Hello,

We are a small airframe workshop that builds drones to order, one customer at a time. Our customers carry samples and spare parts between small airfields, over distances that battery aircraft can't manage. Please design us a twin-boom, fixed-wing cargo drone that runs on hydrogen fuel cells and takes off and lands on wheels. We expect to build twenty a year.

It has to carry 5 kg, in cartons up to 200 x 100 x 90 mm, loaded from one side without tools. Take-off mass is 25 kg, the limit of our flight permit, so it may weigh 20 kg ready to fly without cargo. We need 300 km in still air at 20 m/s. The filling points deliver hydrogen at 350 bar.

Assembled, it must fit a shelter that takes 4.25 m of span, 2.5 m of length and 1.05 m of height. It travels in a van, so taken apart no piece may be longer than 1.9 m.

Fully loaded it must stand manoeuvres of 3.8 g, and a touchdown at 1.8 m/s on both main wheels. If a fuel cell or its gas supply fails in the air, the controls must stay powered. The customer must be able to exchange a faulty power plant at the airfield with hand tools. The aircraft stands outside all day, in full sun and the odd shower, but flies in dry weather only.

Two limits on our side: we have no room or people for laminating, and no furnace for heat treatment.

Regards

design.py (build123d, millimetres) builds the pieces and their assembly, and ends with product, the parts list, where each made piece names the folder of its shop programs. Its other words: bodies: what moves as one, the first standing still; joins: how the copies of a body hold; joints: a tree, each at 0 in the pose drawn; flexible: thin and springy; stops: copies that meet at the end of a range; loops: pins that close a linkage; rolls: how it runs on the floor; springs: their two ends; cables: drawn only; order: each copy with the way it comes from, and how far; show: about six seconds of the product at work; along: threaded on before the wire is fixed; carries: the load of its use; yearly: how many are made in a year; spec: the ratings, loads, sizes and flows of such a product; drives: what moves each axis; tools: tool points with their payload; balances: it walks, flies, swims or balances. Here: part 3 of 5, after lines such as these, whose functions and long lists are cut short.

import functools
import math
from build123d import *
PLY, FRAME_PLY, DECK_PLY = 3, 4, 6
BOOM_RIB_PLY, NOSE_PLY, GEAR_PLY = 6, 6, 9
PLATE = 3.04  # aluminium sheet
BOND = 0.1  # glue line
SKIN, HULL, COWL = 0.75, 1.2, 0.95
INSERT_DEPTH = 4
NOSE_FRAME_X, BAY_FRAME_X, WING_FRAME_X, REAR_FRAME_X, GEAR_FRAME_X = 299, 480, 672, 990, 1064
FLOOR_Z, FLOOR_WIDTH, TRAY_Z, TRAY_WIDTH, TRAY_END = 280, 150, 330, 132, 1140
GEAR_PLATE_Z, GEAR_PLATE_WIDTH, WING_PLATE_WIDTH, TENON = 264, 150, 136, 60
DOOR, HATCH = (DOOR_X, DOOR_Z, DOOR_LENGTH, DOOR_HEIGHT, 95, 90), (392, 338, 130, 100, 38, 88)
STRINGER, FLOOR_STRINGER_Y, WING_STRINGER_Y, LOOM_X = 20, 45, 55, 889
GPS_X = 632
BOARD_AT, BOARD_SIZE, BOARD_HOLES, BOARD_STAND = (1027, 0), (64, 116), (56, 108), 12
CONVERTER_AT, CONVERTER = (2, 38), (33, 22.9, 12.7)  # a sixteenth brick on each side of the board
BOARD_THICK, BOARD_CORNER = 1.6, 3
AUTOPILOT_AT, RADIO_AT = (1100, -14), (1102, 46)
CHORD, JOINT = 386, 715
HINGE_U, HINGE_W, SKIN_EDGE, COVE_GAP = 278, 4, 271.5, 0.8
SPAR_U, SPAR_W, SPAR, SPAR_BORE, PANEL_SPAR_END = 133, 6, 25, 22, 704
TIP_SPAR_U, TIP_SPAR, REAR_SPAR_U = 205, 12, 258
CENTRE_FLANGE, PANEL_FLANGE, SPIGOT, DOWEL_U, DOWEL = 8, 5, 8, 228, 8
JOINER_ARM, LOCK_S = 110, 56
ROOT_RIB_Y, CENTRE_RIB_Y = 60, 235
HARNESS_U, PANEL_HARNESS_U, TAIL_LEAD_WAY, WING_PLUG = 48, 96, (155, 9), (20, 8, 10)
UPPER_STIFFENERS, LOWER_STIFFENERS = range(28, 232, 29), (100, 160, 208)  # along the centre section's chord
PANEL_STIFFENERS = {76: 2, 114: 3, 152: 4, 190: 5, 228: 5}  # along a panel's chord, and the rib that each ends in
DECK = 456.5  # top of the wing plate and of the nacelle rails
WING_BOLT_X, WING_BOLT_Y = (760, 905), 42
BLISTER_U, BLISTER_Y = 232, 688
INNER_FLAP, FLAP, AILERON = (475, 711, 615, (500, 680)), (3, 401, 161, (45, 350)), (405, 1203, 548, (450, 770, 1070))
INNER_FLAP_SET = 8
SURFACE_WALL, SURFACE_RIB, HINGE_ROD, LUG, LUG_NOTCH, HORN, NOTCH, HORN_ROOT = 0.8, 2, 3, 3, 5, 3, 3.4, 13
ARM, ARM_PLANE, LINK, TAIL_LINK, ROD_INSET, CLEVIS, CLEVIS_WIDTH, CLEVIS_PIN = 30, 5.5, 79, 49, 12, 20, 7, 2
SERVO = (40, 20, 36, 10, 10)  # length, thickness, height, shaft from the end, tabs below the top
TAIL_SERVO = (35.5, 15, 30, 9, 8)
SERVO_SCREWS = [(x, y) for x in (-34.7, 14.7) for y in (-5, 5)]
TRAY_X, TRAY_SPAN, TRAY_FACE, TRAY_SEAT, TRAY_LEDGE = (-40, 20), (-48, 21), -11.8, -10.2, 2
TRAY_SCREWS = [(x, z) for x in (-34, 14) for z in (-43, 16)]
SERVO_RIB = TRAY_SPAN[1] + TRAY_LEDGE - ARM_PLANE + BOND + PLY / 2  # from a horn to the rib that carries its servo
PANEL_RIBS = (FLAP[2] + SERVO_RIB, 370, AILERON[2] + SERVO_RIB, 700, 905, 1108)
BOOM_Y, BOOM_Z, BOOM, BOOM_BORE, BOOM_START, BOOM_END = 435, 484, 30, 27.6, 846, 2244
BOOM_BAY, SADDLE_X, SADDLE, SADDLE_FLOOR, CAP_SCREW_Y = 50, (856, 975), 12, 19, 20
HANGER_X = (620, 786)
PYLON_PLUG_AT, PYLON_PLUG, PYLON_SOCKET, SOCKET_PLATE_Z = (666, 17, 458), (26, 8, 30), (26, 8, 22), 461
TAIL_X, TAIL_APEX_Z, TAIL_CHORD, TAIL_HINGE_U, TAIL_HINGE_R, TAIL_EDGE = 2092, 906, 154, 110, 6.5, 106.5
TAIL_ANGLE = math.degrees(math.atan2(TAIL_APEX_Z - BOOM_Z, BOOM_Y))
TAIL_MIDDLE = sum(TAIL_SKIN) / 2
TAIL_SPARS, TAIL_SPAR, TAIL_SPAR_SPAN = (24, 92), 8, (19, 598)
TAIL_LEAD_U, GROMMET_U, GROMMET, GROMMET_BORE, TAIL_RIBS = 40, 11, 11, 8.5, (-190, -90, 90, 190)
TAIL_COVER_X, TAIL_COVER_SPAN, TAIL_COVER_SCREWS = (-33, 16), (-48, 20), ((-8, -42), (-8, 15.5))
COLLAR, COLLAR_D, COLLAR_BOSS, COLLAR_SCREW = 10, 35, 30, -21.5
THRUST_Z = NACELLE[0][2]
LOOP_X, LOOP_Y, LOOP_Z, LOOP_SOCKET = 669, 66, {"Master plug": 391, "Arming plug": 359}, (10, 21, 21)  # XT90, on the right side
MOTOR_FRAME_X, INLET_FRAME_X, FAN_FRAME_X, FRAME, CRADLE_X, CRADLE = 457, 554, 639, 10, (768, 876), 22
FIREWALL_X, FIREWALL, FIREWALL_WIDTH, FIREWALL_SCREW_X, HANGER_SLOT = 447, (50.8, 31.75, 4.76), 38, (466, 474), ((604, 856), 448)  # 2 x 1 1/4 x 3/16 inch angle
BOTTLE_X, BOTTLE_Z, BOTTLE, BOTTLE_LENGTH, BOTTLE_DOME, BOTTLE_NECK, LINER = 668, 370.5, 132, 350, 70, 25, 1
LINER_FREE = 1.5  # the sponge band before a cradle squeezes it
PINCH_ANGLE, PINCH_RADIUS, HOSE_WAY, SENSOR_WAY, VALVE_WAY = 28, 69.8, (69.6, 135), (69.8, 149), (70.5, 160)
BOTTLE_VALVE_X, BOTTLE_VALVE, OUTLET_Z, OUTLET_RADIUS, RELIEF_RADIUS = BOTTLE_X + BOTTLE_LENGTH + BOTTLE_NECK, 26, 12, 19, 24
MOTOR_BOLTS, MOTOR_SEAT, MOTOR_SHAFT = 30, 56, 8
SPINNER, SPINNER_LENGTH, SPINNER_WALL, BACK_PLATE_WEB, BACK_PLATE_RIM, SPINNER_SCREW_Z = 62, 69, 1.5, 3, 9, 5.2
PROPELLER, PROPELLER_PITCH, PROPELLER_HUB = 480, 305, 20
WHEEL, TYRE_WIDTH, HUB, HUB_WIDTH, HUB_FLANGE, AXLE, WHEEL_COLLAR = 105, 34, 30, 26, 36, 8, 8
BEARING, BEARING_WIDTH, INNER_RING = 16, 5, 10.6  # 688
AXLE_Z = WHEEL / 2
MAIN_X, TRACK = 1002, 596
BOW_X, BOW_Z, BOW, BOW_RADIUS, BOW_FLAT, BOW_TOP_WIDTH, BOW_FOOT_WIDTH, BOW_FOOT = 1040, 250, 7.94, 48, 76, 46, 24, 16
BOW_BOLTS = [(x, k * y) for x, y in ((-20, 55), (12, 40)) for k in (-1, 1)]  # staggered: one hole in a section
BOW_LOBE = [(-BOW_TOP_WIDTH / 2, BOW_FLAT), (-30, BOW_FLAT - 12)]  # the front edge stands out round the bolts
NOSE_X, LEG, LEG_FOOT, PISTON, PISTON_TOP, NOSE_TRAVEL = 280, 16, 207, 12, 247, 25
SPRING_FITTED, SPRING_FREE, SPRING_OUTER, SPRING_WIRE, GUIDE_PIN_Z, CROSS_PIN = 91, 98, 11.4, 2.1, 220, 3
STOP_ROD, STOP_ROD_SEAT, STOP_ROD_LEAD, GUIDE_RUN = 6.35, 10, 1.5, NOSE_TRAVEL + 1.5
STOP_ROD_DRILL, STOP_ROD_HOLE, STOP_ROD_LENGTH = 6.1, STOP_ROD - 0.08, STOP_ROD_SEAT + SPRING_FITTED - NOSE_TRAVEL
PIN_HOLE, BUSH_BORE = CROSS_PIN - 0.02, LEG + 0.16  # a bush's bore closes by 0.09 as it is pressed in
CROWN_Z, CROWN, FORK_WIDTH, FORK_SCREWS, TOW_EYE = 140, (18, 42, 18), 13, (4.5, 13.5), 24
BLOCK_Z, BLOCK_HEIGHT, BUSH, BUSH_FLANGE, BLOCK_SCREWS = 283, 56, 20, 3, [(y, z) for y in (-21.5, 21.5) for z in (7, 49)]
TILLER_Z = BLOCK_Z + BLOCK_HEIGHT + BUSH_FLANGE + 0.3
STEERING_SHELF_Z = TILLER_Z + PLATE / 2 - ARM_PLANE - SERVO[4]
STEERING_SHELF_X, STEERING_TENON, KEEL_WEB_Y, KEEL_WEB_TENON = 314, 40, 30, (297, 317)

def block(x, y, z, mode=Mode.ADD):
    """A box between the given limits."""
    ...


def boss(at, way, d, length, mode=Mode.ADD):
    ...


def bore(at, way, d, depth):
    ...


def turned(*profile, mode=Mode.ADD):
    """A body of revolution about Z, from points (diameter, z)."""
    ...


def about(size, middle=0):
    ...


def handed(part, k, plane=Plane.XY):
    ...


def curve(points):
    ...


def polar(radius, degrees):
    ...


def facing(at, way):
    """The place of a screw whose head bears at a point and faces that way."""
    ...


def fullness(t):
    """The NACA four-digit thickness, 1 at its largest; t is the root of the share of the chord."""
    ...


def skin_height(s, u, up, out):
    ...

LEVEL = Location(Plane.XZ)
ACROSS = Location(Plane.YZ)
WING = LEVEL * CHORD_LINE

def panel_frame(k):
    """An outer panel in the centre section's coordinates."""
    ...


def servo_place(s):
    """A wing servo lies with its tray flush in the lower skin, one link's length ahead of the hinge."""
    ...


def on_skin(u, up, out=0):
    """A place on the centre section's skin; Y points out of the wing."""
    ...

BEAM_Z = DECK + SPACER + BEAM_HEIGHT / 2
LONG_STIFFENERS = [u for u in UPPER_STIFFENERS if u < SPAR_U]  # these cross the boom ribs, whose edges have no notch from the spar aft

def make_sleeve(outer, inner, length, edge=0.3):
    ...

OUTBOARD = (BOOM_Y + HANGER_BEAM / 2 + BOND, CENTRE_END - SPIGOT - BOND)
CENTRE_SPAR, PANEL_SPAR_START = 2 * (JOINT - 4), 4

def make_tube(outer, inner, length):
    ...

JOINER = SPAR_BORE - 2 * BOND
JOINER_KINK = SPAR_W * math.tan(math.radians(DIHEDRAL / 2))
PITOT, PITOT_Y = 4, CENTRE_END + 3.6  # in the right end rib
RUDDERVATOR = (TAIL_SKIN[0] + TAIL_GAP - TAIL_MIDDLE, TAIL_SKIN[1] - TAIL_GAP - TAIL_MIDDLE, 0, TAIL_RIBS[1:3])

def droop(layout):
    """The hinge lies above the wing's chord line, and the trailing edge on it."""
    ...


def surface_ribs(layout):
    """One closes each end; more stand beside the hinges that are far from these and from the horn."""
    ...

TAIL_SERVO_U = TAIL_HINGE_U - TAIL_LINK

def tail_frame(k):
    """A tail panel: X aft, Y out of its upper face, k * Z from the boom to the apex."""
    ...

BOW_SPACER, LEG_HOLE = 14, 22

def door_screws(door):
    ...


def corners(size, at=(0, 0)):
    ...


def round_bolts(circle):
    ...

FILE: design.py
def make_bottle():
    """Z runs aft to the neck."""
    def outline(wall):
        radius, dome = BOTTLE / 2 - wall, BOTTLE_DOME - wall
        with BuildSketch(Plane.XZ) as half:
            with Locations((0, BOTTLE_DOME), (0, BOTTLE_LENGTH - BOTTLE_DOME)):
                Ellipse(radius, dome)
            with Locations((0, BOTTLE_LENGTH / 2)):
                Rectangle(2 * radius, BOTTLE_LENGTH - 2 * BOTTLE_DOME)
            Rectangle(BOTTLE, 3 * BOTTLE_LENGTH, align=(Align.MAX, Align.CENTER), mode=Mode.SUBTRACT)
        return half.sketch
    with BuildPart() as bottle:
        revolve(outline(0), Axis.Z)
        boss((0, 0, BOTTLE_LENGTH - 5), (0, 0, 1), 32, BOTTLE_NECK + 5)
        revolve(outline(5.5), Axis.Z, mode=Mode.SUBTRACT)
        bore((0, 0, BOTTLE_LENGTH - 10), (0, 0, 1), 18, BOTTLE_NECK + 10)  # M18 x 1.5
    return bottle.part


def make_bottle_liner():
    """Keeps its grip as the bottle swells and shrinks with the pressure."""
    return make_tube(BOTTLE + 2 * LINER_FREE, BOTTLE, CRADLE)


def make_bottle_valve():
    """Shut by hand, and by a solenoid on top; fill nipple, pressure sensor and thermal relief stay open to the bottle.
    Knob and fill nipple face the opening in the cowl; the knob is drawn as one with the body."""
    middle = (0, 0, BOTTLE_VALVE / 2)
    with BuildPart() as valve:
        turned((4, -20), (18, -20), (18, 0), (36, 0), (36, BOTTLE_VALVE), (12, BOTTLE_VALVE), (12, BOTTLE_VALVE - 11), (4, BOTTLE_VALVE - 11))  # M18 x 1.5 in, M12 x 1 out
        for degrees, d, reach in ((24, 10, 46), (-24, 10, 42), (90, 20, 48), (185, 14, 30), (270, 12, RELIEF_RADIUS + 4)):  # stem, fill nipple, solenoid, pressure sensor, thermal relief
            boss(Vector(middle) + Vector(polar(14, degrees)), (*polar(1, degrees), 0), d, reach - 14)
        with BuildSketch(Plane(middle, z_dir=(*polar(1, 24), 0)).offset(46)):
            RegularPolygon(10, 6)
        extrude(amount=14)
    return valve.part


def make_regulator():
    outlet = Vector(polar(1, HOSE_WAY[1]))
    with BuildPart() as regulator:
        turned((4, -10), (12, -10), (12, 0), (34, 0), (34, 24), (26, 26), (26, 38), (0, 38), (0, OUTLET_Z), (4, OUTLET_Z))
        boss(outlet * 10 + (0, 0, OUTLET_Z), outlet, 14, OUTLET_RADIUS - 10)
        bore(outlet * OUTLET_RADIUS + (0, 0, OUTLET_Z), -outlet, 5, 7)
        boss((0, -10, OUTLET_Z), (0, -1, 0), 10, RELIEF_RADIUS - 6)  # the low side's relief valve, teed into the vent tube
    return regulator.part


def make_loop_socket():
    length, height, depth = LOOP_SOCKET
    with BuildPart() as socket:
        block(about(length), about(height), (-depth, 0))
        block(about(length - 2), about(height - 2), (-11, 0), Mode.SUBTRACT)
    return socket.part


def make_loop_plug():
    """The wire that bridges its two poles is the loop that a finger pulls it by."""
    length, height, _ = LOOP_SOCKET
    with BuildPart() as plug:
        block(about(length), about(height), (0, 18))
        fillet(plug.edges().filter_by(Axis.Z), 2)
        block(about(length - 1.96), about(height - 2), (-10.5, 0))
        with Locations((0, 0, 29)):
            Torus(13, 2.2, rotation=(0, 90, 0))
    return plug.part


# ---------------------------------------------------------------- propeller drives; Z runs forward from the firewall

def make_motor_stator():
    with BuildPart() as stator:
        turned((MOTOR_SHAFT + 0.1, 0), (46, 0), (46, 7), (20, 7), (20, 42), (MOTOR_SHAFT + 0.1, 42))
        with BuildSketch(Plane.XY.offset(12)):
            Circle(20.5)
            with PolarLocations(17, 12):
                Rectangle(8, 2.2, mode=Mode.SUBTRACT)
            Circle(9, mode=Mode.SUBTRACT)
        extrude(amount=26)
        for x, y in round_bolts(MOTOR_BOLTS):
            bore((x, y, 0), (0, 0, 1), 4, 7)
    return stator.part


PROPELLER_SEAT = MOTOR_SEAT + BACK_PLATE_WEB
PROPELLER_FACE = PROPELLER_SEAT + PROPELLER_HUB


def make_motor_rotor():
    with BuildPart() as rotor:
        turned((0, 0.5), (MOTOR_SHAFT, 0.5), (MOTOR_SHAFT, 42.1), (42, 42.1), (42, 8), (50, 8), (50, 44), (40, 48), (24, 48), (24, MOTOR_SEAT),
               (MOTOR_SHAFT, MOTOR_SEAT), (MOTOR_SHAFT, PROPELLER_FACE + 13), (0, PROPELLER_FACE + 13))
        for i in range(6):
            bore((*polar(16.5, 60 * i), 42), (0, 0, 1), 6.5, 7)
    return rotor.part


SPINNER_SEAT = SPINNER - 2 * SPINNER_WALL - 1.6


def make_back_plate():
    with BuildPart() as plate:
        turned((MOTOR_SHAFT + 0.03, 0), (SPINNER, 0), (SPINNER, 1.5), (SPINNER_SEAT, 1.5), (SPINNER_SEAT, BACK_PLATE_RIM - 0.5), (SPINNER_SEAT - 1, BACK_PLATE_RIM),
               (SPINNER_SEAT - 8, BACK_PLATE_RIM), (SPINNER_SEAT - 8, BACK_PLATE_WEB), (MOTOR_SHAFT + 0.03, BACK_PLATE_WEB))
        for k in (1, -1):
            bore((k * SPINNER / 2, 0, SPINNER_SCREW_Z), (-k, 0, 0), 3, 8)
    return plate.part


def make_spinner():
    def ogive(wall):
        radius, tip = SPINNER / 2 - wall, SPINNER_LENGTH - 2.4 * wall
        points = [(radius, 0, 1.5), (radius - 0.5, 0, 10), (radius - 5.5, 0, 30), (radius - 16, 0, 50), (2, 0, tip - 1), (0, 0, tip)]
        return Face(Wire([Edge.make_spline(points[:-1]), *Wire.make_polygon([*points[-2:], (0, 0, 1.5), points[0]], close=False).edges()]))
    with BuildPart() as spinner:
        revolve(ogive(0), Axis.Z)
        with BuildPart(mode=Mode.SUBTRACT):
            revolve(ogive(SPINNER_WALL + 0.4), Axis.Z)
            block(about(80), about(80), (0, BACK_PLATE_RIM + 0.5), Mode.SUBTRACT)
        bore((0, 0, 1.5), (0, 0, 1), SPINNER_SEAT + 0.2, BACK_PLATE_RIM - 1)
        with BuildSketch(Plane.XZ):
            Polygon((-15, 0), (15, 0), (15, 21), (0, 33), (-15, 21), align=None)
        extrude(amount=SPINNER, both=True, mode=Mode.SUBTRACT)
        for k in (1, -1):
            bore((k * SPINNER / 2, 0, SPINNER_SCREW_Z), (-k, 0, 0), 3.4, 4)
    return spinner.part

def make_propeller(k):
    """Two blades along Y; k is the hand."""
    def section(radius, chord, thick):
        twist = min(math.degrees(math.atan(PROPELLER_PITCH / (2 * math.pi * radius))), 0.62 * radius)
        side = lambda up: [(chord * (t * t - 0.45), 0, thick * fullness(t) * (0.7 if up > 0 else -0.3) + up * 0.15 * t) for t in (i / 6 for i in range(7))]
        upper, lower = side(1), side(-1)
        return Pos(0, radius, PROPELLER_HUB / 2 + 2) * Rot(0, twist, 0) * Face(Wire([curve(upper), Edge.make_line(upper[-1], lower[-1]), curve(lower)]))
    with BuildPart() as propeller:
        blade = loft([section(*row) for row in ((7, 19, 11), (28, 24, 8), (55, 33, 6.5), (95, 41, 5.5), (140, 39, 4.4), (185, 31, 3.2), (220, 21, 2.2), (PROPELLER / 2, 9, 1.2))])
        add(Rot(0, 0, 180) * blade)
        boss((0, 0, 0), (0, 0, 1), 27, PROPELLER_HUB)
        bore((0, 0, 0), (0, 0, 1), MOTOR_SHAFT + 0.05, PROPELLER_HUB)
    return handed(propeller.part, k, Plane.YZ)


# ---------------------------------------------------------------- landing gear

BOW_INSIDE = TRACK / 2 - HUB_WIDTH / 2 - WHEEL_COLLAR - BOW
BOW_RUN, BOW_DROP = BOW_INSIDE - BOW_FLAT - BOW_RADIUS, BOW_Z - BOW - BOW_RADIUS - AXLE_Z - BOW_FOOT
BOW_ANGLE, BOW_LEG, BOW_SWEEP = math.degrees(math.atan2(BOW_DROP, BOW_RUN)), math.hypot(BOW_RUN, BOW_DROP), MAIN_X - BOW_X


def make_gear_bow():
    """The origin is the middle of its top face."""
    top = Location(Plane((0, BOW_FLAT, -BOW / 2), x_dir=(1, 0, 0), z_dir=(0, 1, 0)))
    knee = Axis((0, BOW_FLAT, -BOW - BOW_RADIUS), (-1, 0, 0))
    ankle = Axis((0, BOW_FLAT + BOW_RUN, -BOW - BOW_RADIUS - BOW_DROP), (-1, 0, 0))
    wide = top * Face.make_rect(BOW_TOP_WIDTH, BOW)
    narrow = (Pos(BOW_SWEEP, BOW_RUN, -BOW_DROP) * top * Face.make_rect(BOW_FOOT_WIDTH, BOW)).rotate(ankle, BOW_ANGLE)
    with BuildPart() as bow:
        block(about(BOW_TOP_WIDTH), (0, BOW_FLAT), (-BOW, 0))
        with BuildSketch():
            Polygon((0, 0), (0, BOW_FLAT), *BOW_LOBE, (BOW_LOBE[1][0], 0), align=None)
        extrude(amount=-BOW)
        revolve(wide, knee, BOW_ANGLE)
        loft([wide.rotate(knee, BOW_ANGLE), narrow], ruled=True)
        revolve(narrow, ankle, 90 - BOW_ANGLE)
        block(about(BOW_FOOT_WIDTH, BOW_SWEEP), (BOW_INSIDE, BOW_INSIDE + BOW), (AXLE_Z - BOW_Z, AXLE_Z + BOW_FOOT - BOW_Z))
        boss((BOW_SWEEP, BOW_INSIDE, AXLE_Z - BOW_Z), (0, 1, 0), BOW_FOOT_WIDTH, BOW)
        bore((BOW_SWEEP, BOW_INSIDE, AXLE_Z - BOW_Z), (0, 1, 0), AXLE + 0.1, BOW)
        mirror(about=Plane.XZ)
        for x, y in BOW_BOLTS:
            bore((x, y, 0), (0, 0, -1), 5.5, BOW)
    return bow.part


def make_bow_spacer():
    return make_sleeve(BOW_SPACER, 5.5, GEAR_PLATE_Z - BOW_Z)


def make_tyre():
    with BuildPart() as tyre:
        with BuildSketch(Plane.XZ):
            with Locations((WHEEL / 2 - TYRE_WIDTH / 2, 0)):
                Circle(TYRE_WIDTH / 2)
            with Locations((HUB / 2, 0)):
                Rectangle(14, HUB_WIDTH - 3, align=(Align.MIN, Align.CENTER))
        revolve(axis=Axis.Z)
    return tyre.part


BEARING_SEAT = BEARING - 0.01  # the outer rings turn with the load, so they are pressed


def make_wheel_hub():
    half = HUB_WIDTH / 2
    with BuildPart() as hub:
        turned((HUB - 1, -half), (HUB, 0.5 - half), (HUB, half - 1.5), (HUB_FLANGE, half - 1.5), (HUB_FLANGE, half), (BEARING + 0.8, half), (BEARING_SEAT, half - 0.4),
               (BEARING_SEAT, half - BEARING_WIDTH), (BEARING - 2, half - BEARING_WIDTH), (BEARING - 2, BEARING_WIDTH - half), (BEARING_SEAT, BEARING_WIDTH - half), (BEARING_SEAT, 0.4 - half), (BEARING + 0.8, -half))
    return hub.part


def make_bearing_ring(outer):
    return make_tube(BEARING, INNER_RING + 0.4, BEARING_WIDTH) if outer else make_tube(INNER_RING, AXLE, BEARING_WIDTH)


def make_bearing_spacer():
    return make_sleeve(INNER_RING - 0.2, AXLE + 0.2, HUB_WIDTH - 2 * BEARING_WIDTH)


def make_wheel_collar():
    return make_sleeve(INNER_RING - 0.2, AXLE + 0.2, WHEEL_COLLAR)


JOURNAL, AXLE_COLLAR, AXLE_FLATS, AXLE_STUD = AXLE - 0.01, 15, 13, 20
NOSE_AXLE, AXLE_TAP, AXLE_DRILL = CROWN[1] - 0.2, 11, 15


def axle_end(z, way):
    """The tapped hole of the M5 screw that holds the wheel on."""
    bore((0, 0, z), (0, 0, way), 5, AXLE_TAP)
    bore((0, 0, z), (0, 0, way), 4.2, AXLE_DRILL)


def make_main_axle():
    """Drawn about the wheel's middle; its M8 stud goes through the bow."""
    end, step, seat = HUB_WIDTH / 2 - 0.2, -HUB_WIDTH / 2, -HUB_WIDTH / 2 - WHEEL_COLLAR
    with BuildPart() as axle:
        turned((0, end), (JOURNAL - 0.8, end), (JOURNAL, end - 0.4), (JOURNAL, step), (INNER_RING - 0.2, step), (INNER_RING - 0.2, step - 2), (AXLE_COLLAR, step - 2),
               (AXLE_COLLAR, seat), (AXLE, seat), (AXLE, seat - AXLE_STUD + 0.8), (AXLE - 1.6, seat - AXLE_STUD), (0, seat - AXLE_STUD))
        for k in (1, -1):
            block((k * AXLE_FLATS / 2, k * AXLE_COLLAR), about(AXLE_COLLAR), (seat, step - 2), Mode.SUBTRACT)
        axle_end(end, -1)
    return axle.part


def make_nose_axle():
    end = NOSE_AXLE / 2
    with BuildPart() as axle:
        turned((0, end), (JOURNAL - 0.8, end), (JOURNAL, end - 0.4), (JOURNAL, 0.4 - end), (JOURNAL - 0.8, -end), (0, -end))
        for k in (1, -1):
            axle_end(k * end, -k)
    return axle.part


LEG_COLLAR, LEG_COLLAR_Z, TILLER_SEAT, TILLER_FLAT = 20, (249, BLOCK_Z - BUSH_FLANGE), 12, 4.5
LEG_JOURNAL, LEG_SEAT, LEG_ROOF = LEG - 0.05, TILLER_Z + PLATE - 0.3, PISTON_TOP + SPRING_FITTED
LEG_TOP, LEG_CENTRE, PISTON_SLIDE, GUIDE_SLOT = LEG_SEAT + 13, 3, PISTON - 0.05, 3.175


def make_nose_leg():
    """The steered tube; the piston slides in it against the spring. Drawn at its height."""
    (low, high), reamed = LEG_COLLAR_Z, PISTON_TOP + NOSE_TRAVEL + 4
    with BuildPart() as leg:
        turned((PISTON + 0.6, LEG_FOOT), (LEG_JOURNAL, LEG_FOOT), (LEG_JOURNAL, low), (LEG_COLLAR, low), (LEG_COLLAR, high), (LEG_JOURNAL, high), (LEG_JOURNAL, TILLER_Z - 0.4),
               (LEG_JOURNAL - 0.8, TILLER_Z), (TILLER_SEAT - 0.1, TILLER_Z), (TILLER_SEAT - 0.1, LEG_SEAT), (8, LEG_SEAT), (8, LEG_TOP - 0.8), (6.4, LEG_TOP), (LEG_CENTRE, LEG_TOP),
               (0, LEG_TOP - 0.866 * LEG_CENTRE), (0, LEG_ROOF), (PISTON - 0.2, LEG_ROOF), (PISTON - 0.2, reamed), (PISTON, reamed), (PISTON, LEG_FOOT + 0.3))
        with BuildSketch(Plane.YZ):
            with Locations((0, GUIDE_PIN_Z + GUIDE_RUN / 2)):
                SlotOverall(GUIDE_RUN + GUIDE_SLOT, GUIDE_SLOT, rotation=90)
        extrude(amount=LEG, mode=Mode.SUBTRACT)
        block((TILLER_FLAT, LEG), about(LEG), (TILLER_Z, LEG_SEAT), Mode.SUBTRACT)
    return leg.part


def make_nose_piston():
    """Solid, from 17-4PH bar bought in condition H1150: it carries the wheel's drag and side load in bending."""
    with BuildPart() as piston:
        turned((0, CROWN_Z), (PISTON_SLIDE - 1, CROWN_Z), (PISTON_SLIDE, CROWN_Z + 0.5), (PISTON_SLIDE, PISTON_TOP - 0.5), (PISTON_SLIDE - 1, PISTON_TOP), (0, PISTON_TOP))
        for z in (GUIDE_PIN_Z, CROWN_Z + CROWN[2] / 2):
            bore((-PISTON, 0, z), (1, 0, 0), PIN_HOLE, 2 * PISTON)
        bore((0, 0, PISTON_TOP), (0, 0, -1), STOP_ROD_DRILL, STOP_ROD_SEAT)
        bore((0, 0, PISTON_TOP), (0, 0, -1), STOP_ROD_HOLE, STOP_ROD_SEAT - 0.5)
    return piston.part


def make_stop_rod():
    """Stands inside the spring, and meets the leg's roof before the guide pin or the coils bottom."""
    with BuildPart() as rod:
        turned((0, 0), (STOP_ROD - 0.8, 0), (STOP_ROD, STOP_ROD_LEAD), (STOP_ROD, STOP_ROD_LENGTH), (0, STOP_ROD_LENGTH))
    return rod.part


def make_nose_spring():
    return make_tube(SPRING_OUTER, SPRING_OUTER - 2 * SPRING_WIRE, SPRING_FITTED)


def make_fork_crown():
    length, width, height = CROWN
    with BuildPart() as crown:
        with BuildSketch() as outline:
            Rectangle(length, width)
            Rectangle(TOW_EYE + 6, 8, align=(Align.MIN, Align.CENTER))
            fillet([v for v in outline.vertices() if abs(v.X - length / 2) < 0.1 and abs(v.Y) < 5], 3.5)
            chamfer([v for v in outline.vertices() if abs(v.Y) > width / 2 - 0.1 or v.X > TOW_EYE], 2.5)
            Circle(PISTON / 2, mode=Mode.SUBTRACT)
        extrude(amount=height)
        bore((-length / 2, 0, height / 2), (1, 0, 0), PIN_HOLE, length + 2)
        bore((TOW_EYE, -5, height / 2), (0, 1, 0), 6, 10)
        for k in (1, -1):
            for z in FORK_SCREWS:
                bore((0, k * width / 2, z), (0, -k, 0), 3, 8)
                bore((0, k * width / 2, z), (0, -k, 0), 2.5, 10)
    return crown.part


def make_fork_arm():
    rise = CROWN_Z - AXLE_Z
    with BuildPart() as arm:
        with BuildSketch() as outline:
            Rectangle(FORK_WIDTH, rise + CROWN[2], align=(Align.CENTER, Align.MIN))
            fillet(outline.vertices().group_by(Axis.Y)[-1], 3)
            Circle(8.5)
            Circle(2.65, mode=Mode.SUBTRACT)
            with Locations(*[(0, rise + z) for z in FORK_SCREWS]):
                Circle(1.7, mode=Mode.SUBTRACT)
        extrude(amount=PLATE / 2, both=True)
    return arm.part


BLOCK_BACK, BUSH_LENGTH, BUSH_RIM = NOSE_FRAME_X - NOSE_PLY / 2 - NOSE_X, 12, 24


def make_steering_block():
    with BuildPart() as housing:
        with BuildSketch() as outline:
            Circle(13)
            Rectangle(BLOCK_BACK, 26, align=(Align.MIN, Align.CENTER))
            with Locations((BLOCK_BACK, 0)):
                Rectangle(7, 52, align=(Align.MAX, Align.CENTER))
            fillet([v for v in outline.vertices() if abs(v.X - BLOCK_BACK + 7) < 0.1 and abs(v.Y) < 14], 7.5)
            Circle(BUSH / 2, mode=Mode.SUBTRACT)
        extrude(amount=BLOCK_HEIGHT)
        for y, z in BLOCK_SCREWS:
            bore((BLOCK_BACK, y, z), (-1, 0, 0), 4, 8)
    return housing.part


def make_steering_bush():
    with BuildPart() as bush:
        turned((BUSH_BORE, BUSH_FLANGE), (BUSH_RIM, BUSH_FLANGE), (BUSH_RIM, 0), (BUSH + 0.08, 0), (BUSH + 0.08, 0.6 - BUSH_LENGTH), (BUSH - 1, -BUSH_LENGTH), (BUSH_BORE, -BUSH_LENGTH))
    return bush.part


def make_tiller():
    with BuildPart() as tiller:
        with BuildSketch():
            Circle(11)
            Polygon((-6, 0), (-3.5, -ARM), (3.5, -ARM), (6, 0), align=None)
            with Locations((0, -ARM)):
                Circle(3.5)
                Circle(CLEVIS_PIN / 2 + 0.015, mode=Mode.SUBTRACT)
            with BuildSketch(mode=Mode.SUBTRACT):
                Circle(TILLER_SEAT / 2 + 0.05)
                with Locations((TILLER_FLAT + 0.1, 0)):
                    Rectangle(4, TILLER_SEAT, align=(Align.MIN, Align.CENTER), mode=Mode.SUBTRACT)
        extrude(amount=PLATE)
    return tiller.part


# ---------------------------------------------------------------- standard parts

def make_screw(kind, d, length):
    head, high = {"cap": (1.5 * d + 1, d), "button": ({3: 5.7, 4: 7.6, 5: 9.5, 6: 10.5}.get(d), 0.55 * d), "pan": (1.9 * d, 0.83 * d), "flat": (2.24 * d, 0)}[kind]
    shank = [(0, -length), (d * (0.25 if kind == "pan" else 0.77), -length), (d, d * (0.8 if kind == "pan" else 0.12) - length)]
    with BuildPart() as screw:
        if kind == "flat":
            turned(*shank, (d, (d - head) / 2), (head, 0), (0, 0))
        elif kind == "cap":
            turned(*shank, (d, 0), (head, 0), (head, 0.9 * high), (0.9 * head, high), (0, high))
        else:
            turned(*shank, (d, 0), (head, 0), (head, 0.2 * high), (0.85 * head, 0.6 * high), (0.5 * head, high), (0, high))
        with BuildSketch(Plane.XY.offset(high)):
            RegularPolygon(d * (0.2 if kind == "pan" else 0.33), 6, major_radius=False)
        extrude(amount=-0.35 * d, mode=Mode.SUBTRACT)
    return screw.part


def make_door_screw():
    """Its ferrule is flared into the door, so it stays with it; drawn as one piece."""
    with BuildPart() as screw:
        turned((0, -5.5), (2.3, -5.5), (3, -5.1), (3, 0), (8, 0), (8, 2.5), (11, 2.5), (11, 7), (9, 8), (0, 8))
    return screw.part


def make_nut(d, across, hexagon, height):
    with BuildPart() as nut:
        with BuildSketch():
            RegularPolygon(across / 2, 6, major_radius=False)
        extrude(amount=hexagon)
        boss((0, 0, 0), (0, 0, 1), 0.93 * across, height)
        bore((0, 0, 0), (0, 0, 1), d, height)
    return nut.part


def make_tee_nut(d, barrel, length, flange):
    with BuildPart() as nut:
        turned((d, 1.2), (flange, 1.2), (flange, 0), (barrel, 0), (barrel, -length), (d, -length))
    return nut.part


def make_standoff():
    return make_nut(3, 5.5, BOARD_STAND, BOARD_STAND)


def make_insert():
    with BuildPart() as insert:
        turned((3, 0), (4, 0), (4, -INSERT_DEPTH), (3, -INSERT_DEPTH))
    return insert.part


def make_rod(length):
    with BuildPart() as rod:
        boss((0, 0, 0), (0, 0, -1), 3, length)
    return rod.part


# ---------------------------------------------------------------- assembly

PLACES, BODIES, JOINS, JOINTS, LOOPS, DRIVES, WHEELS, STOPS = {}, {"airframe": []}, [], [], [], [], [], []
X, Y, Z, NX, NY, NZ = (1, 0, 0), (0, 1, 0), (0, 0, 1), (-1, 0, 0), (0, -1, 0), (0, 0, -1)
HAND = {1: "left", -1: "right"}
SERVO_TORQUE, TAIL_SERVO_TORQUE = (2, 3), (1.5, 2.2)  # N m, lasting and at stall


def point(place, at=(0, 0, 0)):
    return [round(v, 4) for v in (place * Pos(at)).position]


def heading(place, way):
    return [round(v, 6) for v in (place * Pos(way)).position - place.position]


def put(piece, place, body="airframe"):
    """Sets a copy of a piece in its place, and gives its name."""
    PLACES.setdefault(piece, []).append(place)
    BODIES.setdefault(body, []).append(name := f"{piece}-{len(PLACES[piece])}")
    return name


def fit(steps, piece, place, way=Z, travel=30, body="airframe", **joins):
    """Puts a copy in as the next step; it comes from a way in its own coordinates, and is joined to the copies named."""
    name = put(piece, place, body)
    steps.append({"put": [name], "from": heading(place, way), "travel": travel} if steps else {"put": [name]})
    JOINS.extend([name, other, kind] for kind, others in joins.items() for other in ([others] if isinstance(others, str) else others))
    return name


def fit_all(steps, piece, places, travel=20, body="airframe", **joins):
    """Fasteners; those that come from one way go in together."""
    names, own = [], [{}]
    for place in places:
        names.append(fit(own, piece, place, Z, travel, body, **joins))
        if len(own) > 2 and own[-2]["from"] == own[-1]["from"]:
            own[-2]["put"] += own.pop()["put"]
    steps += own[1:]
    return names


def bring(steps, name, group, way=None, travel=0):
    """What was built aside goes in as one."""
    steps += [{"group": name, "steps": group}, {"put": ["@" + name], **({"from": way, "travel": travel} if way else {})}]


def hinge(name, on, place, way=Z, limits=None):
    JOINTS.append({"name": name, "type": "hinge", "on": on, "moves": name, "at": point(place), "axis": heading(place, way), **({"range": limits} if limits else {})})


def copies(piece, shape):
    return [place * shape for place in PLACES[piece]]


def servo_group(name, kind, case_place, arm_place):
    steps, body = [], name + " servo"
    case, output = put(kind + " case", case_place), put(kind + " output", arm_place, body)
    steps.append({"put": [case, output]})
    fit(steps, "Servo arm", arm_place, body=body, press=output)
    fit(steps, "Screw M3x8", arm_place * Pos(0, 0, ARM_PLANE + HORN / 2), body=body)
    return steps, [case, output]


def pushrod(steps, name, frame, shaft, axis, turn, servo, limits, torque, speed, rod="Pushrod"):
    """Arm, rod and horn make a parallelogram. shaft, axis: in the XY plane of frame; turn: the surface's angle as it stands."""
    ends = [Vector(at) + Vector(polar(ARM, turn - 90)) for at in (shaft, axis)]
    line = frame * Pos(ends[0]) * Rot(0, 0, math.degrees(math.atan2(ends[1].Y - ends[0].Y, ends[1].X - ends[0].X)))
    far, body, group = line * Pos((ends[1] - ends[0]).length, 0) * Rot(0, 0, 180), name + " rod", []
    fit(group, rod, line * Pos(ROD_INSET, 0) * Rot(0, -90, 0), body=body)
    for place in (line, far):
        fit(group, "Jam nut M3", place * facing((CLEVIS, 0, 0), X), NZ, 15, body)
    for place in (line, far):
        fit(group, "Clevis", place, NX, 15, body)
    bring(steps, body, group, heading(frame, NY), 30)
    for place in (line, far):
        pin = fit(steps, "Clevis pin", place, NZ, 10, body)
        fit(steps, "E-clip 1.5", place * Pos(0, 0, CLEVIS_WIDTH / 2 + 0.12) * Rot(0, 0, 180), X, 8, body, snap=pin)
    hinge(name + " servo", "airframe", frame * Pos(shaft), NZ, limits)
    hinge(body, name + " servo", line, NZ)
    hinge(name, "airframe", frame * Pos(axis), NZ)
    LOOPS.append({"between": [body, name], "at": point(far), "axis": heading(frame, NZ)})
    DRIVES.append({"joint": name + " servo", "by": servo, "rated": torque[0], "peak": torque[1], "speed": speed})


def control_surface(name, kind, layout, axis, k):
    """Ribs and horn are bonded into the lower skin, and the upper skin closes it."""
    steps, chord, tapered = [], axis * droop(layout), layout in (FLAP, AILERON)
    skins = [(f"{kind} skin" + (" A" if up * k > 0 else " B") * (layout != RUDDERVATOR), chord * Rot(90 - 90 * (up if layout == RUDDERVATOR else k), 0, 0)) for up in (-1, 1)]
    lower = fit(steps, *skins[0], body=name)
    ribs = [fit(steps, f"{kind} rib" + f" {'ABCD'[i]}" * tapered, chord * Pos(0, 0, k * s), Y, 30, name, glue=lower) for i, s in enumerate(surface_ribs(layout))]
    ribs.append(fit(steps, f"{kind} horn", axis * Pos(0, 0, k * layout[2]), NX, 130, name, glue=lower))
    upper = put(*skins[1], name)
    steps.append({"put": [upper], "from": heading(chord, Y), "travel": 30})
    JOINS.extend([upper, other, "glue"] for other in [lower, *ribs])
    return steps, ribs


def wing_surface(steps, kind, frame, k, layout, limits, speed, turn=0):
    """Hinges a surface on its lugs, and fits its servo and linkage. frame: the wing part that carries it."""
    (start, end, station, _), name = layout, f"{HAND[k]} {kind.lower()}"
    flip, axis = Rot(0, 90 - 90 * k, 0), frame * Pos(HINGE_U, HINGE_W) * Rot(0, 0, turn)
    group, ribs = control_surface(name, kind, layout, axis, k)
    bring(steps, name, group, heading(axis, X), 40)
    fit(steps, kind + " hinge rod", axis * Pos(0, 0, k * start) * flip, Z, end - start + 20, name, glue=ribs[-2])  # one drop at its end, so that it can be drawn
    lie = servo_place(station * (layout != INNER_FLAP))
    bay = frame * Pos(0, 0, k * (station - ARM_PLANE)) * lie
    case = bay * Rot(90 - 90 * k, 0, 0)
    group, servo = servo_group(name, "Servo", case, frame * Pos(0, 0, k * (station - ARM_PLANE)) * Pos(lie.position) * Rot(0, 0, turn) * flip)
    fit(group, f"{HAND[k].title()} servo tray", bay, NY, 50)
    fit_all(group, "Tapping screw 2.9x9.5", [case * Pos(x, y, 2.5 - SERVO[4]) for x, y in SERVO_SCREWS])
    bring(steps, name + " servo", group, heading(bay, NY), 40)
    fit_all(steps, "Tapping screw 2.2x6.5", [bay * facing((x, TRAY_FACE, k * z), NY) for x, z in TRAY_SCREWS])
    pushrod(steps, name, frame * Pos(0, 0, k * station), lie.position, (HINGE_U, HINGE_W), turn, servo, limits, SERVO_TORQUE, speed)


def servo_frame(steps, frame, k, layout, rib):
    bay = frame * Pos(0, 0, k * (layout[2] - ARM_PLANE)) * servo_place(layout[2] * (layout != INNER_FLAP))
    fit(steps, f"{HAND[k].title()} servo frame", bay, NY, 60, glue=rib)


def rear_spar(steps, piece, frame, k, ribs, lugs=()):
    spar = fit(steps, piece, frame * Pos(REAR_SPAR_U + PLY / 2, 0) * Rot(0, -90 * k, 0), (0, 0, -k), 130, glue=ribs)
    for s in lugs:
        fit(steps, "Hinge lug", frame * Pos(HINGE_U, HINGE_W, k * s), NX, 26, glue=spar)
    return spar


def wing_plug_place(k):
    return WING * panel_frame(k) * Pos(PANEL_HARNESS_U, HINGE_W) * Rot(90 - 90 * k, 0, 0)


def pylon_plug_place(k):
    return Pos(0, -k * BOOM_Y) * Pos(PYLON_PLUG_AT) * Rot(180, 0, 0)


def wing_socket_place(k):
    """The mouth of the socket for a boom's lead, in the inner boom rib."""
    return WING * facing((*TAIL_LEAD_WAY, k * (BOOM_Y - BOOM_BAY / 2)), (0, 0, k))


def nose_fillet(steps, piece, place, lower):
    name = put(piece, place)
    steps.append({"put": [name], "in_place": "poured"})
    JOINS.append([name, lower, "glue"])
    return name


def centre_section():
    steps, outboard = [], lambda k: (0, 0, k)
    spar = fit(steps, "Centre spar", WING * Pos(SPAR_U, SPAR_W, -CENTRE_SPAR / 2))
    root = [fit(steps, "Root rib", Pos(0, -ROOT_RIB_Y) * LEVEL, Z, JOINT, glue=spar)]
    beams = [fit(steps, "Wing beam", Pos(x, 0, BEAM_Z), Y, 140, glue=root[0]) for x in WING_BOLT_X]
    root.append(fit(steps, "Root rib", Pos(0, ROOT_RIB_Y) * LEVEL, NZ, JOINT, glue=[spar, *beams]))
    hard_points = [(beam, x, y) for beam, x in zip(beams, WING_BOLT_X) for y in (-WING_BOLT_Y, WING_BOLT_Y)]
    inner = [fit(steps, "Centre rib", WING * Pos(0, 0, k * CENTRE_RIB_Y), outboard(k), JOINT, glue=spar) for k in HAND]
    bonded, ends, saddles, sockets, outer = root + inner, {}, {}, {}, {}
    for k in HAND:
        bay = lambda side: Pos(0, -k * (BOOM_Y + side * (BOOM_BAY + BOOM_RIB_PLY) / 2)) * LEVEL
        ribs = [fit(steps, "Boom rib", bay(-1), outboard(k), 330, glue=spar)]
        beams = [fit(steps, "Hanger beam", Pos(x, -k * BOOM_Y, BEAM_Z), (0, -k, 0), 30, glue=ribs[0]) for x in HANGER_X]
        saddles[k] = [fit(steps, "Boom saddle", Pos(x - SADDLE / 2, -k * BOOM_Y, BOOM_Z) * ACROSS, (-k, 0, 0), 30, glue=ribs[0]) for x in SADDLE_X]
        ribs.append(fit(steps, "Boom rib", bay(1), outboard(k), 280, glue=[spar, *beams, *saddles[k]]))
        plate = fit(steps, "Socket plate", Pos(PYLON_PLUG_AT[0], -k * BOOM_Y, SOCKET_PLATE_Z), NZ, 20, glue=ribs)
        fit(steps, "Pylon socket", pylon_plug_place(k), NZ, 40, glue=plate)
        sockets[k] = fit(steps, "Lead socket", wing_socket_place(k), NZ, 15, glue=ribs[0])
        hard_points += [(beam, x, -k * BOOM_Y) for beam, x in zip(beams, HANGER_X)]
        ribs.append(fit(steps, "Flap servo rib", WING * Pos(0, 0, k * (INNER_FLAP[2] + SERVO_RIB)), outboard(k), 100, glue=spar))
        servo_frame(steps, WING, k, INNER_FLAP, ribs[-1])
        outer[k] = ribs[-1]
        bonded += [*ribs, rear_spar(steps, "Flap rear spar", WING, k, ribs[-1], INNER_FLAP[3])]
        ends[k] = fit(steps, f"{HAND[k].title()} centre end rib", WING, outboard(k), 30, glue=spar)
        kink = WING * Pos(SPAR_U, SPAR_W, k * (JOINT - JOINER_KINK)) * Rot(0, -90 * k, 0)
        fit(steps, "Wing joiner", kink * Pos(0, 0, -JOINER / 2), X, JOINER_ARM + 10, glue=spar)
        fit(steps, "Wing socket", wing_plug_place(k), Z, 20, glue=ends[k])
        fit(steps, "Wing dowel", WING * panel_frame(k) * Pos(DOWEL_U, HINGE_W, -15), outboard(k), 30, glue=ends[k])
    bonded.append(rear_spar(steps, "Centre rear spar", WING, 1, root + inner))
    stiffener = lambda piece, u, up, ribs, k=1: fit(steps, piece, WING * on_skin(u, up) * Pos(0, -BOND) * Rot(0, -90 * k, 0), Y, 30, glue=ribs)
    below = [stiffener("Inboard stiffener", u, -1, root + inner) for u in LOWER_STIFFENERS]
    above = [stiffener("Long stiffener", u, 1, [*root, *inner, *outer.values()]) for u in LONG_STIFFENERS]
    for u in UPPER_STIFFENERS[len(LONG_STIFFENERS):]:
        foot = [spar] if u < SPAR_U + SPAR / 2 else []  # the first stands on the spar, and goes on between the boom ribs
        above += [stiffener("Inboard stiffener", u, 1, root + inner + foot), *(stiffener("Outboard stiffener", u, 1, [outer[k], *foot], k) for k in HAND)]
        above += [stiffener("Bay stiffener", u, 1, foot, k) for k in HAND if foot]
    lower = fit(steps, "Centre lower skin", WING, NY, 60, glue=[*bonded, *ends.values(), *below])
    above.append(nose_fillet(steps, "Inboard nose fillet", WING, lower))
    above += [nose_fillet(steps, "Outboard nose fillet", WING * Pos(0, 0, shift), lower) for shift in (0, -sum(OUTBOARD))]
    upper = fit(steps, "Centre upper skin", WING, Y, 60, glue=[*bonded, *ends.values(), *above, lower])
    for beam, x, y in hard_points:
        fit(steps, "Hard point spacer", Pos(x, y, DECK), NZ, 30, glue=beam)
    pylons = {}
    for k in HAND:
        pylons[k] = fit(steps, "Pylon", Pos(0, -k * BOOM_Y) * LEVEL, NX, 130, glue=upper)
        low, slope = (skin_height(0, BLISTER_U + du, -1, SKIN) for du in (0, 1))
        fit(steps, "Wing blister", WING * Pos(BLISTER_U, low, k * BLISTER_Y) * Rot(0, 0, math.degrees(slope - low)) * Pos(0, 4.95), NY, 20, glue=lower)
        wing_surface(steps, "Inner flap", WING, k, INNER_FLAP, [-INNER_FLAP_SET, 30 - INNER_FLAP_SET], 300, -INNER_FLAP_SET)
    fit(steps, "Pitot tube", WING * Pos(28, 0, -PITOT_Y) * Rot(0, -90, 0), Z, 40, glue=ends[-1])
    return steps, upper, pylons, sockets


def outer_panel(k):
    steps, frame, side, outboard = [], WING * panel_frame(k), HAND[k].title(), (0, 0, k)
    along = Rot(0, 90 - 90 * k, 0)
    spar = fit(steps, "Panel spar", frame * Pos(SPAR_U, SPAR_W, k * PANEL_SPAR_START) * along)
    root = fit(steps, side + " panel root rib", frame, (0, 0, -k), 30, glue=spar)
    fit(steps, "Wing plug", wing_plug_place(k), NZ, 20, glue=root)
    ribs = [fit(steps, f"Panel rib {'ABCD'[i]}", frame * Pos(0, 0, k * s), outboard, PANEL_SPAR_END + 20 - s, glue=spar) for i, s in enumerate(PANEL_RIBS[:4])]
    tip_spar = fit(steps, "Tip spar", frame * Pos(TIP_SPAR_U, HINGE_W + 2, k * (PANEL_RIBS[2] - PLY / 2)) * along, Z, 160, glue=ribs[2:])
    ribs += [fit(steps, f"Panel rib {'EF'[i]}", frame * Pos(0, 0, k * s), outboard, 230, glue=tip_spar) for i, s in enumerate(PANEL_RIBS[4:])]
    servo_frame(steps, frame, k, FLAP, ribs[0])
    servo_frame(steps, frame, k, AILERON, ribs[2])
    bonded = [root, *ribs, rear_spar(steps, "Panel rear spar", frame, k, ribs, FLAP[3] + AILERON[3])]
    lower = fit(steps, side + " lower skin", frame, NY, 60, glue=bonded)
    bonded += [fit(steps, f"Panel stiffener {letter}", frame * Pos(u, 0) * Rot(0, -90 * k, 0), Y, 30, glue=ribs[:last + 1]) for letter, (u, last) in zip("ABCDE", PANEL_STIFFENERS.items())]
    bonded.append(nose_fillet(steps, side + " nose fillet", frame, lower))
    upper = fit(steps, side + " upper skin", frame, Y, 60, glue=bonded + [lower])
    fit(steps, side + " wing tip", frame, outboard, 20, glue=[upper, lower])
    wing_surface(steps, "Flap", frame, k, FLAP, [0, 30], 300)
    wing_surface(steps, "Aileron", frame, k, AILERON, [-20, 15], 400)
    return steps


def collar_place(k, x):
    c, s = polar(1, TAIL_ANGLE)
    return Location(Plane((x, k * BOOM_Y, BOOM_Z), x_dir=(0, s, k * c), z_dir=X))


def tail_panel(k):
    steps, frame, side, name, up = [], tail_frame(k), HAND[-k].title(), HAND[-k] + " ruddervator", (0, 0, k)
    along, middle = Rot(90 - 90 * k, 0, 0), tail_frame(k) * Pos(0, 0, k * TAIL_MIDDLE)
    root = fit(steps, "Tail root rib", frame * along)
    collars = [fit(steps, "Tail collar", collar_place(k, TAIL_X + u - COLLAR / 2), NY, 20) for u in TAIL_SPARS]
    spars = [fit(steps, "Tail spar", frame * along * Pos(u, 0, TAIL_SPAR_SPAN[0]), Z, 40, glue=[root, collar]) for u, collar in zip(TAIL_SPARS, collars)]
    bay = middle * Pos(TAIL_SERVO_U, 0, -k * ARM_PLANE)
    thread_on = lambda stations: [fit(steps, "Tail hinge rib" if s in RUDDERVATOR[3] else "Tail rib", middle * Pos(0, 0, k * s), up, 310 - s, glue=spars) for s in stations]
    ribs = [root, *thread_on(TAIL_RIBS[:2]), fit(steps, side + " tail servo rib", bay, up, 360, glue=spars), *thread_on(TAIL_RIBS[2:])]
    skins = [fit(steps, "Tail outer skin", middle, Y, 30, glue=ribs)]
    skins.append(fit(steps, side + " tail inner skin", middle, NY, 30, glue=[*ribs, skins[0]]))
    group, servo = servo_group(name, "Tail servo", bay * along, bay * Rot(0, 90 - 90 * k, 0))
    bring(steps, name + " servo", group, heading(bay, NY), 30)
    fit(steps, side + " tail servo cover", bay, NY, 40)
    fit_all(steps, "Tapping screw 2.2x6.5", [bay * facing((x, -TAIL_SERVO[1] / 2 - 1.5, k * z), NY) for x, z in TAIL_COVER_SCREWS])
    axis = middle * Pos(TAIL_HINGE_U, 0)
    group, ribs = control_surface(name, "Ruddervator", RUDDERVATOR, axis, k)
    bring(steps, name, group, heading(frame, X), 40)
    fit(steps, "Ruddervator hinge rod", axis * Pos(0, 0, k * (RUDDERVATOR_ROD_FOOT - TAIL_MIDDLE)) * along, NZ, RUDDERVATOR_ROD + 20, name, glue=ribs[0])
    pushrod(steps, name, middle, (TAIL_SERVO_U, 0), (TAIL_HINGE_U, 0), 0, servo, [-25, 25], TAIL_SERVO_TORQUE, 400, "Tail pushrod")
    return steps, spars + skins, collars


RUDDERVATOR_ROD, RUDDERVATOR_ROD_FOOT = 575, 17  # with the tail off its booms, it is drawn out through the root rib


def tail():
    steps, (left, left_parts, left_collars), (right, right_parts, right_collars) = [], tail_panel(-1), tail_panel(1)
    bring(steps, "left tail panel", left)
    apex = put("Tail apex", Pos(TAIL_X, 0, TAIL_APEX_Z))
    steps.append({"put": [apex], "from": heading(tail_frame(-1), NZ), "travel": 40})
    bring(steps, "right tail panel", right, heading(tail_frame(1), NZ), 40)
    JOINS.extend([apex, other, "glue"] for other in left_parts + right_parts)
    return steps, {-1: left_collars, 1: right_collars}


def wheel(name, on, place):
    """Z points out along the axle."""
    steps, seat = [], HUB_WIDTH / 2 - BEARING_WIDTH
    hub = fit(steps, "Wheel hub", place, body=name)
    WHEELS.append([name, fit(steps, "Tyre", place, NZ, 40, name, glue=hub)])
    for side in (place, place * Rot(180, 0, 0)):
        rings = put("Bearing outer ring", side * Pos(0, 0, seat), name), put("Bearing inner ring", side * Pos(0, 0, seat), on)
        steps.append({"put": list(rings), "from": heading(side, Z), "travel": 20})
        JOINS.append([rings[0], hub, "press"])
        if side is place:
            fit(steps, "Bearing spacer", place * Pos(0, 0, -seat), NZ, 30, on)
    hinge(name, on, Pos(place.position), NY)
    return steps


def nose_gear():
    steps, here, leg_body, fork = [], Pos(NOSE_X, 0), "nose steering", "nose spring"
    housing = fit(steps, "Steering block", here * Pos(0, 0, BLOCK_Z))
    for place in (here * Pos(0, 0, BLOCK_Z + BLOCK_HEIGHT), here * Pos(0, 0, BLOCK_Z) * Rot(180, 0, 0)):
        fit(steps, "Steering bush", place, press=housing)
    leg = fit(steps, "Nose leg", here, NZ, 90, leg_body)
    fit(steps, "Tiller", here * Pos(0, 0, TILLER_Z), body=leg_body)
    fit(steps, "Washer M8", here * Pos(0, 0, TILLER_Z + PLATE), body=leg_body)
    fit(steps, "Lock nut M8", here * Pos(0, 0, TILLER_Z + PLATE + 1.6), body=leg_body)
    fit(steps, "Nose spring", here * Pos(0, 0, PISTON_TOP), NZ, 140, leg_body)
    group = []
    piston = fit(group, "Nose piston", here, body=fork)
    rod = fit(group, "Stop rod", here * Pos(0, 0, PISTON_TOP - STOP_ROD_SEAT), body=fork, press=piston)
    bring(steps, "nose piston", group, list(NZ), 120)
    pin = fit(steps, "Guide pin", here * facing((-4, 0, GUIDE_PIN_Z), X), Z, 20, fork, press=piston)
    crown = fit(steps, "Fork crown", here * Pos(0, 0, CROWN_Z), NZ, 30, fork)
    fit(steps, "Crown pin", here * facing((CROWN[0] / 2, 0, CROWN_Z + CROWN[2] / 2), NX), Z, 30, fork, press=[crown, piston])
    for k in (1, -1):
        fit(steps, "Fork arm", here * Pos(0, -k * (CROWN[1] + PLATE) / 2, AXLE_Z) * LEVEL, (0, 0, k), 20, fork)
        fit_all(steps, "Screw M3x10", [here * facing((0, -k * (CROWN[1] / 2 + PLATE), CROWN_Z + z), (0, -k, 0)) for z in FORK_SCREWS], body=fork)
    axle = here * Pos(0, 0, AXLE_Z) * LEVEL
    group = wheel("nose wheel", fork, axle)
    for side in (axle, axle * Rot(180, 0, 0)):
        fit(group, "Wheel collar", side * Pos(0, 0, HUB_WIDTH / 2), body=fork)
    fit(group, "Nose axle", axle, Z, 50, fork)
    bring(steps, "nose wheel", group, list(NZ), 70)
    fit_all(steps, "Axle screw, thread lock", [axle * facing((0, 0, k * (CROWN[1] / 2 + PLATE)), (0, 0, k)) for k in (1, -1)], body=fork)
    STOPS.extend({"joint": fork, "at": at, "between": [stop, leg]} for at, stop in ((0, pin), (NOSE_TRAVEL, rod)))
    return steps

def fuselage():
    steps = []
    frame = lambda piece, x, way, travel, glue=(): fit(steps, piece, Pos(x, 0, 0) * ACROSS, way, travel, glue=glue)
    rear = frame("Rear frame", REAR_FRAME_X, Z, 0)

    def stringers(group, piece, deck, z, y):
        return [fit(group, piece, Pos((WING_FRAME_X + REAR_FRAME_X) / 2, k * y, z) * LEVEL, NY, 20, glue=deck) for k in (1, -1)]

    group = []
    floor = fit(group, "Cargo floor", Pos(0, 0, FLOOR_Z), glue=rear)
    stringers(group, "Stringer", floor, FLOOR_Z - PLY - BOND, FLOOR_STRINGER_Y)
    bring(steps, "cargo floor", group, list(NX), 20)
    group = []
    plate = fit(group, "Wing plate", Pos(0, 0, DECK))
    fit_all(group, "Tee nut M6", [facing((x, y, DECK - DECK_PLY), NZ) for x in WING_BOLT_X for y in (-WING_BOLT_Y, WING_BOLT_Y)], press=plate)  # the prongs aren't drawn
    tenoned = [plate, *stringers(group, "Wing stringer", plate, DECK - DECK_PLY - BOND, WING_STRINGER_Y)]
    fit(group, "Loom hanger", Pos(LOOM_X, 0, DECK - DECK_PLY - BOND) * ACROSS, NY, 20, glue=plate)
    bring(steps, "wing plate", group, list(NX), 20)
    JOINS.extend([piece, rear, "glue"] for piece in tenoned)
    wing = frame("Wing frame", WING_FRAME_X, NZ, 220, [floor, *tenoned])
    bay = frame("Bay frame", BAY_FRAME_X, NZ, 20, floor)
    webs = [fit(steps, "Keel web", Pos(0, k * KEEL_WEB_Y) * LEVEL, NX, 20, glue=bay) for k in (1, -1)]
    nose = frame("Nose frame", NOSE_FRAME_X, NZ, 20, webs)
    bring(steps, "nose gear", nose_gear(), list(NX), 60)
    screws = [facing((NOSE_FRAME_X + NOSE_PLY / 2, y, BLOCK_Z + z), X) for y, z in BLOCK_SCREWS]
    fit_all(steps, "Washer M4", screws)
    fit_all(steps, "Screw M4x12", [place * Pos(0, 0, 0.8) for place in screws])
    aside, shaft = [], Pos(NOSE_X + LINK, 0, STEERING_SHELF_Z + SERVO[4])
    fit(aside, "Steering shelf", Pos(0, 0, STEERING_SHELF_Z), glue=[bay, *webs])
    group, servo = servo_group("nose steering", "Servo", shaft, shaft)
    bring(aside, "steering servo", group, list(Z), 50)
    fit_all(aside, "Screw M3x10", [shaft * Pos(x, y, 2.5 - SERVO[4]) for x, y in SERVO_SCREWS])
    fit_all(aside, "Nut M3", [shaft * facing((x, y, -SERVO[4] - FRAME_PLY), NZ) for x, y in SERVO_SCREWS])
    steps += [{"group": "steering shelf", "steps": aside}, {"put": ["@steering shelf"], "path": [[-FRAME_PLY - 0.5, 0, 0], [0, 0, 50]]}]
    group = []
    gear_plate = fit(group, "Gear plate", Pos(0, 0, GEAR_PLATE_Z))
    fit_all(group, "Tee nut M5", [Pos(BOW_X + x, y, GEAR_PLATE_Z + GEAR_PLY) for x, y in BOW_BOLTS], press=gear_plate)
    bring(steps, "gear plate", group, list(X), 20)
    JOINS.append([gear_plate, rear, "glue"])
    tray = fit(steps, "Avionics tray", Pos(0, 0, TRAY_Z), X, 20, glue=rear)
    last = frame("Gear frame", GEAR_FRAME_X, Z, 100, [gear_plate, tray])
    fit(steps, "Cap ring", Pos(0, 0, 0), X, 100, glue=last)

    holes = corners(BOARD_HOLES, BOARD_AT)
    fit_all(steps, "Standoff", [Pos(x, y, TRAY_Z) for x, y in holes])
    fit_all(steps, "Screw M3x8", [facing((x, y, TRAY_Z - PLY), NZ) for x, y in holes], 12)
    group, seat = [], Pos(*BOARD_AT, TRAY_Z + BOARD_STAND)
    board = fit(group, "Distribution board", seat)
    for k in HAND:
        fit(group, "Servo converter", seat * Pos(CONVERTER_AT[0], -k * CONVERTER_AT[1], BOARD_THICK), solder=board)
    bring(steps, "distribution board", group, list(Z), 20)
    fit_all(steps, "Screw M3x5", [Pos(x, y, TRAY_Z + BOARD_STAND + BOARD_THICK) for x, y in holes])
    pad = fit(steps, "Autopilot pad", Pos(*AUTOPILOT_AT, TRAY_Z), glue=tray)
    fit(steps, "Autopilot", Pos(*AUTOPILOT_AT, TRAY_Z + 5), glue=pad)
    fit(steps, "Telemetry radio", Pos(*RADIO_AT, TRAY_Z), Z, 10, glue=tray)
    fit(steps, "Satellite receiver", Pos(GPS_X, 0, DECK), glue=plate)

    pushrod(steps, "nose steering", Pos(NOSE_X, 0, TILLER_Z + PLATE / 2), (LINK, 0), (0, 0), 0, servo, [-30, 30], SERVO_TORQUE, 300)
    JOINTS.append({"name": "nose spring", "type": "slide", "on": "nose steering", "moves": "nose spring", "at": [NOSE_X, 0, PISTON_TOP], "axis": Z, "range": [0, NOSE_TRAVEL]})

    frames, group = [nose, bay, wing, rear, last], []
    strips = [fit(steps, piece, Pos(0, 0, 0), way, glue=host) for piece, way, host in (("Crown strip", Z, bay), ("Front keel strip", NZ, bay), ("Rear keel strip", NZ, rear))]
    left = fit(steps, "Left fuselage half", Pos(0, 0, 0), NY, 120, glue=frames + strips)
    strips += [fit(steps, piece, Pos(0, 0, 0), Y, glue=left) for piece in ("Nose crown strip", "Nose keel strip")]
    right = fit(group, "Right fuselage half", Pos(0, 0, 0))
    for piece, door in (("Door frame", DOOR), ("Hatch frame", HATCH)):
        inserts(group, door_screws(door), HULL + 0.6, fit(group, piece, Pos(0, 0, 0), NY, 30, glue=right))
    bring(steps, "right side", group, list(Y), 120)
    JOINS.extend([right, other, "glue"] for other in frames + strips + [left])

    for x, y in BOW_BOLTS:
        fit(steps, "Bow spacer", Pos(BOW_X + x, y, BOW_Z), NZ, 30)
    fit(steps, "Gear bow", Pos(BOW_X, 0, BOW_Z), NZ, 30)
    fit_all(steps, "Bow bolt, thread lock", [facing((BOW_X + x, y, BOW_Z - BOW), NZ) for x, y in BOW_BOLTS], 40)
    for k in HAND:
        name, axle = HAND[k] + " wheel", facing((MAIN_X, -k * TRACK / 2, AXLE_Z), (0, -k, 0))
        fit(steps, "Main axle", axle, Z, 30)
        fit(steps, "Lock nut M8", axle * facing((0, 0, -HUB_WIDTH / 2 - WHEEL_COLLAR - BOW), NZ))
        bring(steps, name, wheel(name, "airframe", axle), heading(axle, Z), 40)
        fit(steps, "Axle screw, thread lock", axle * Pos(0, 0, HUB_WIDTH / 2))
    return steps


def inserts(steps, spots, depth, host, here=Pos(0, 0, 0)):
    fit_all(steps, "Insert M3", [here * facing(at - way * depth, way) for at, way in spots], 10, press=host)


def motor_place(k):
    return Location(Plane((FIREWALL_X, -k * BOOM_Y, THRUST_Z), x_dir=NY, z_dir=NX))
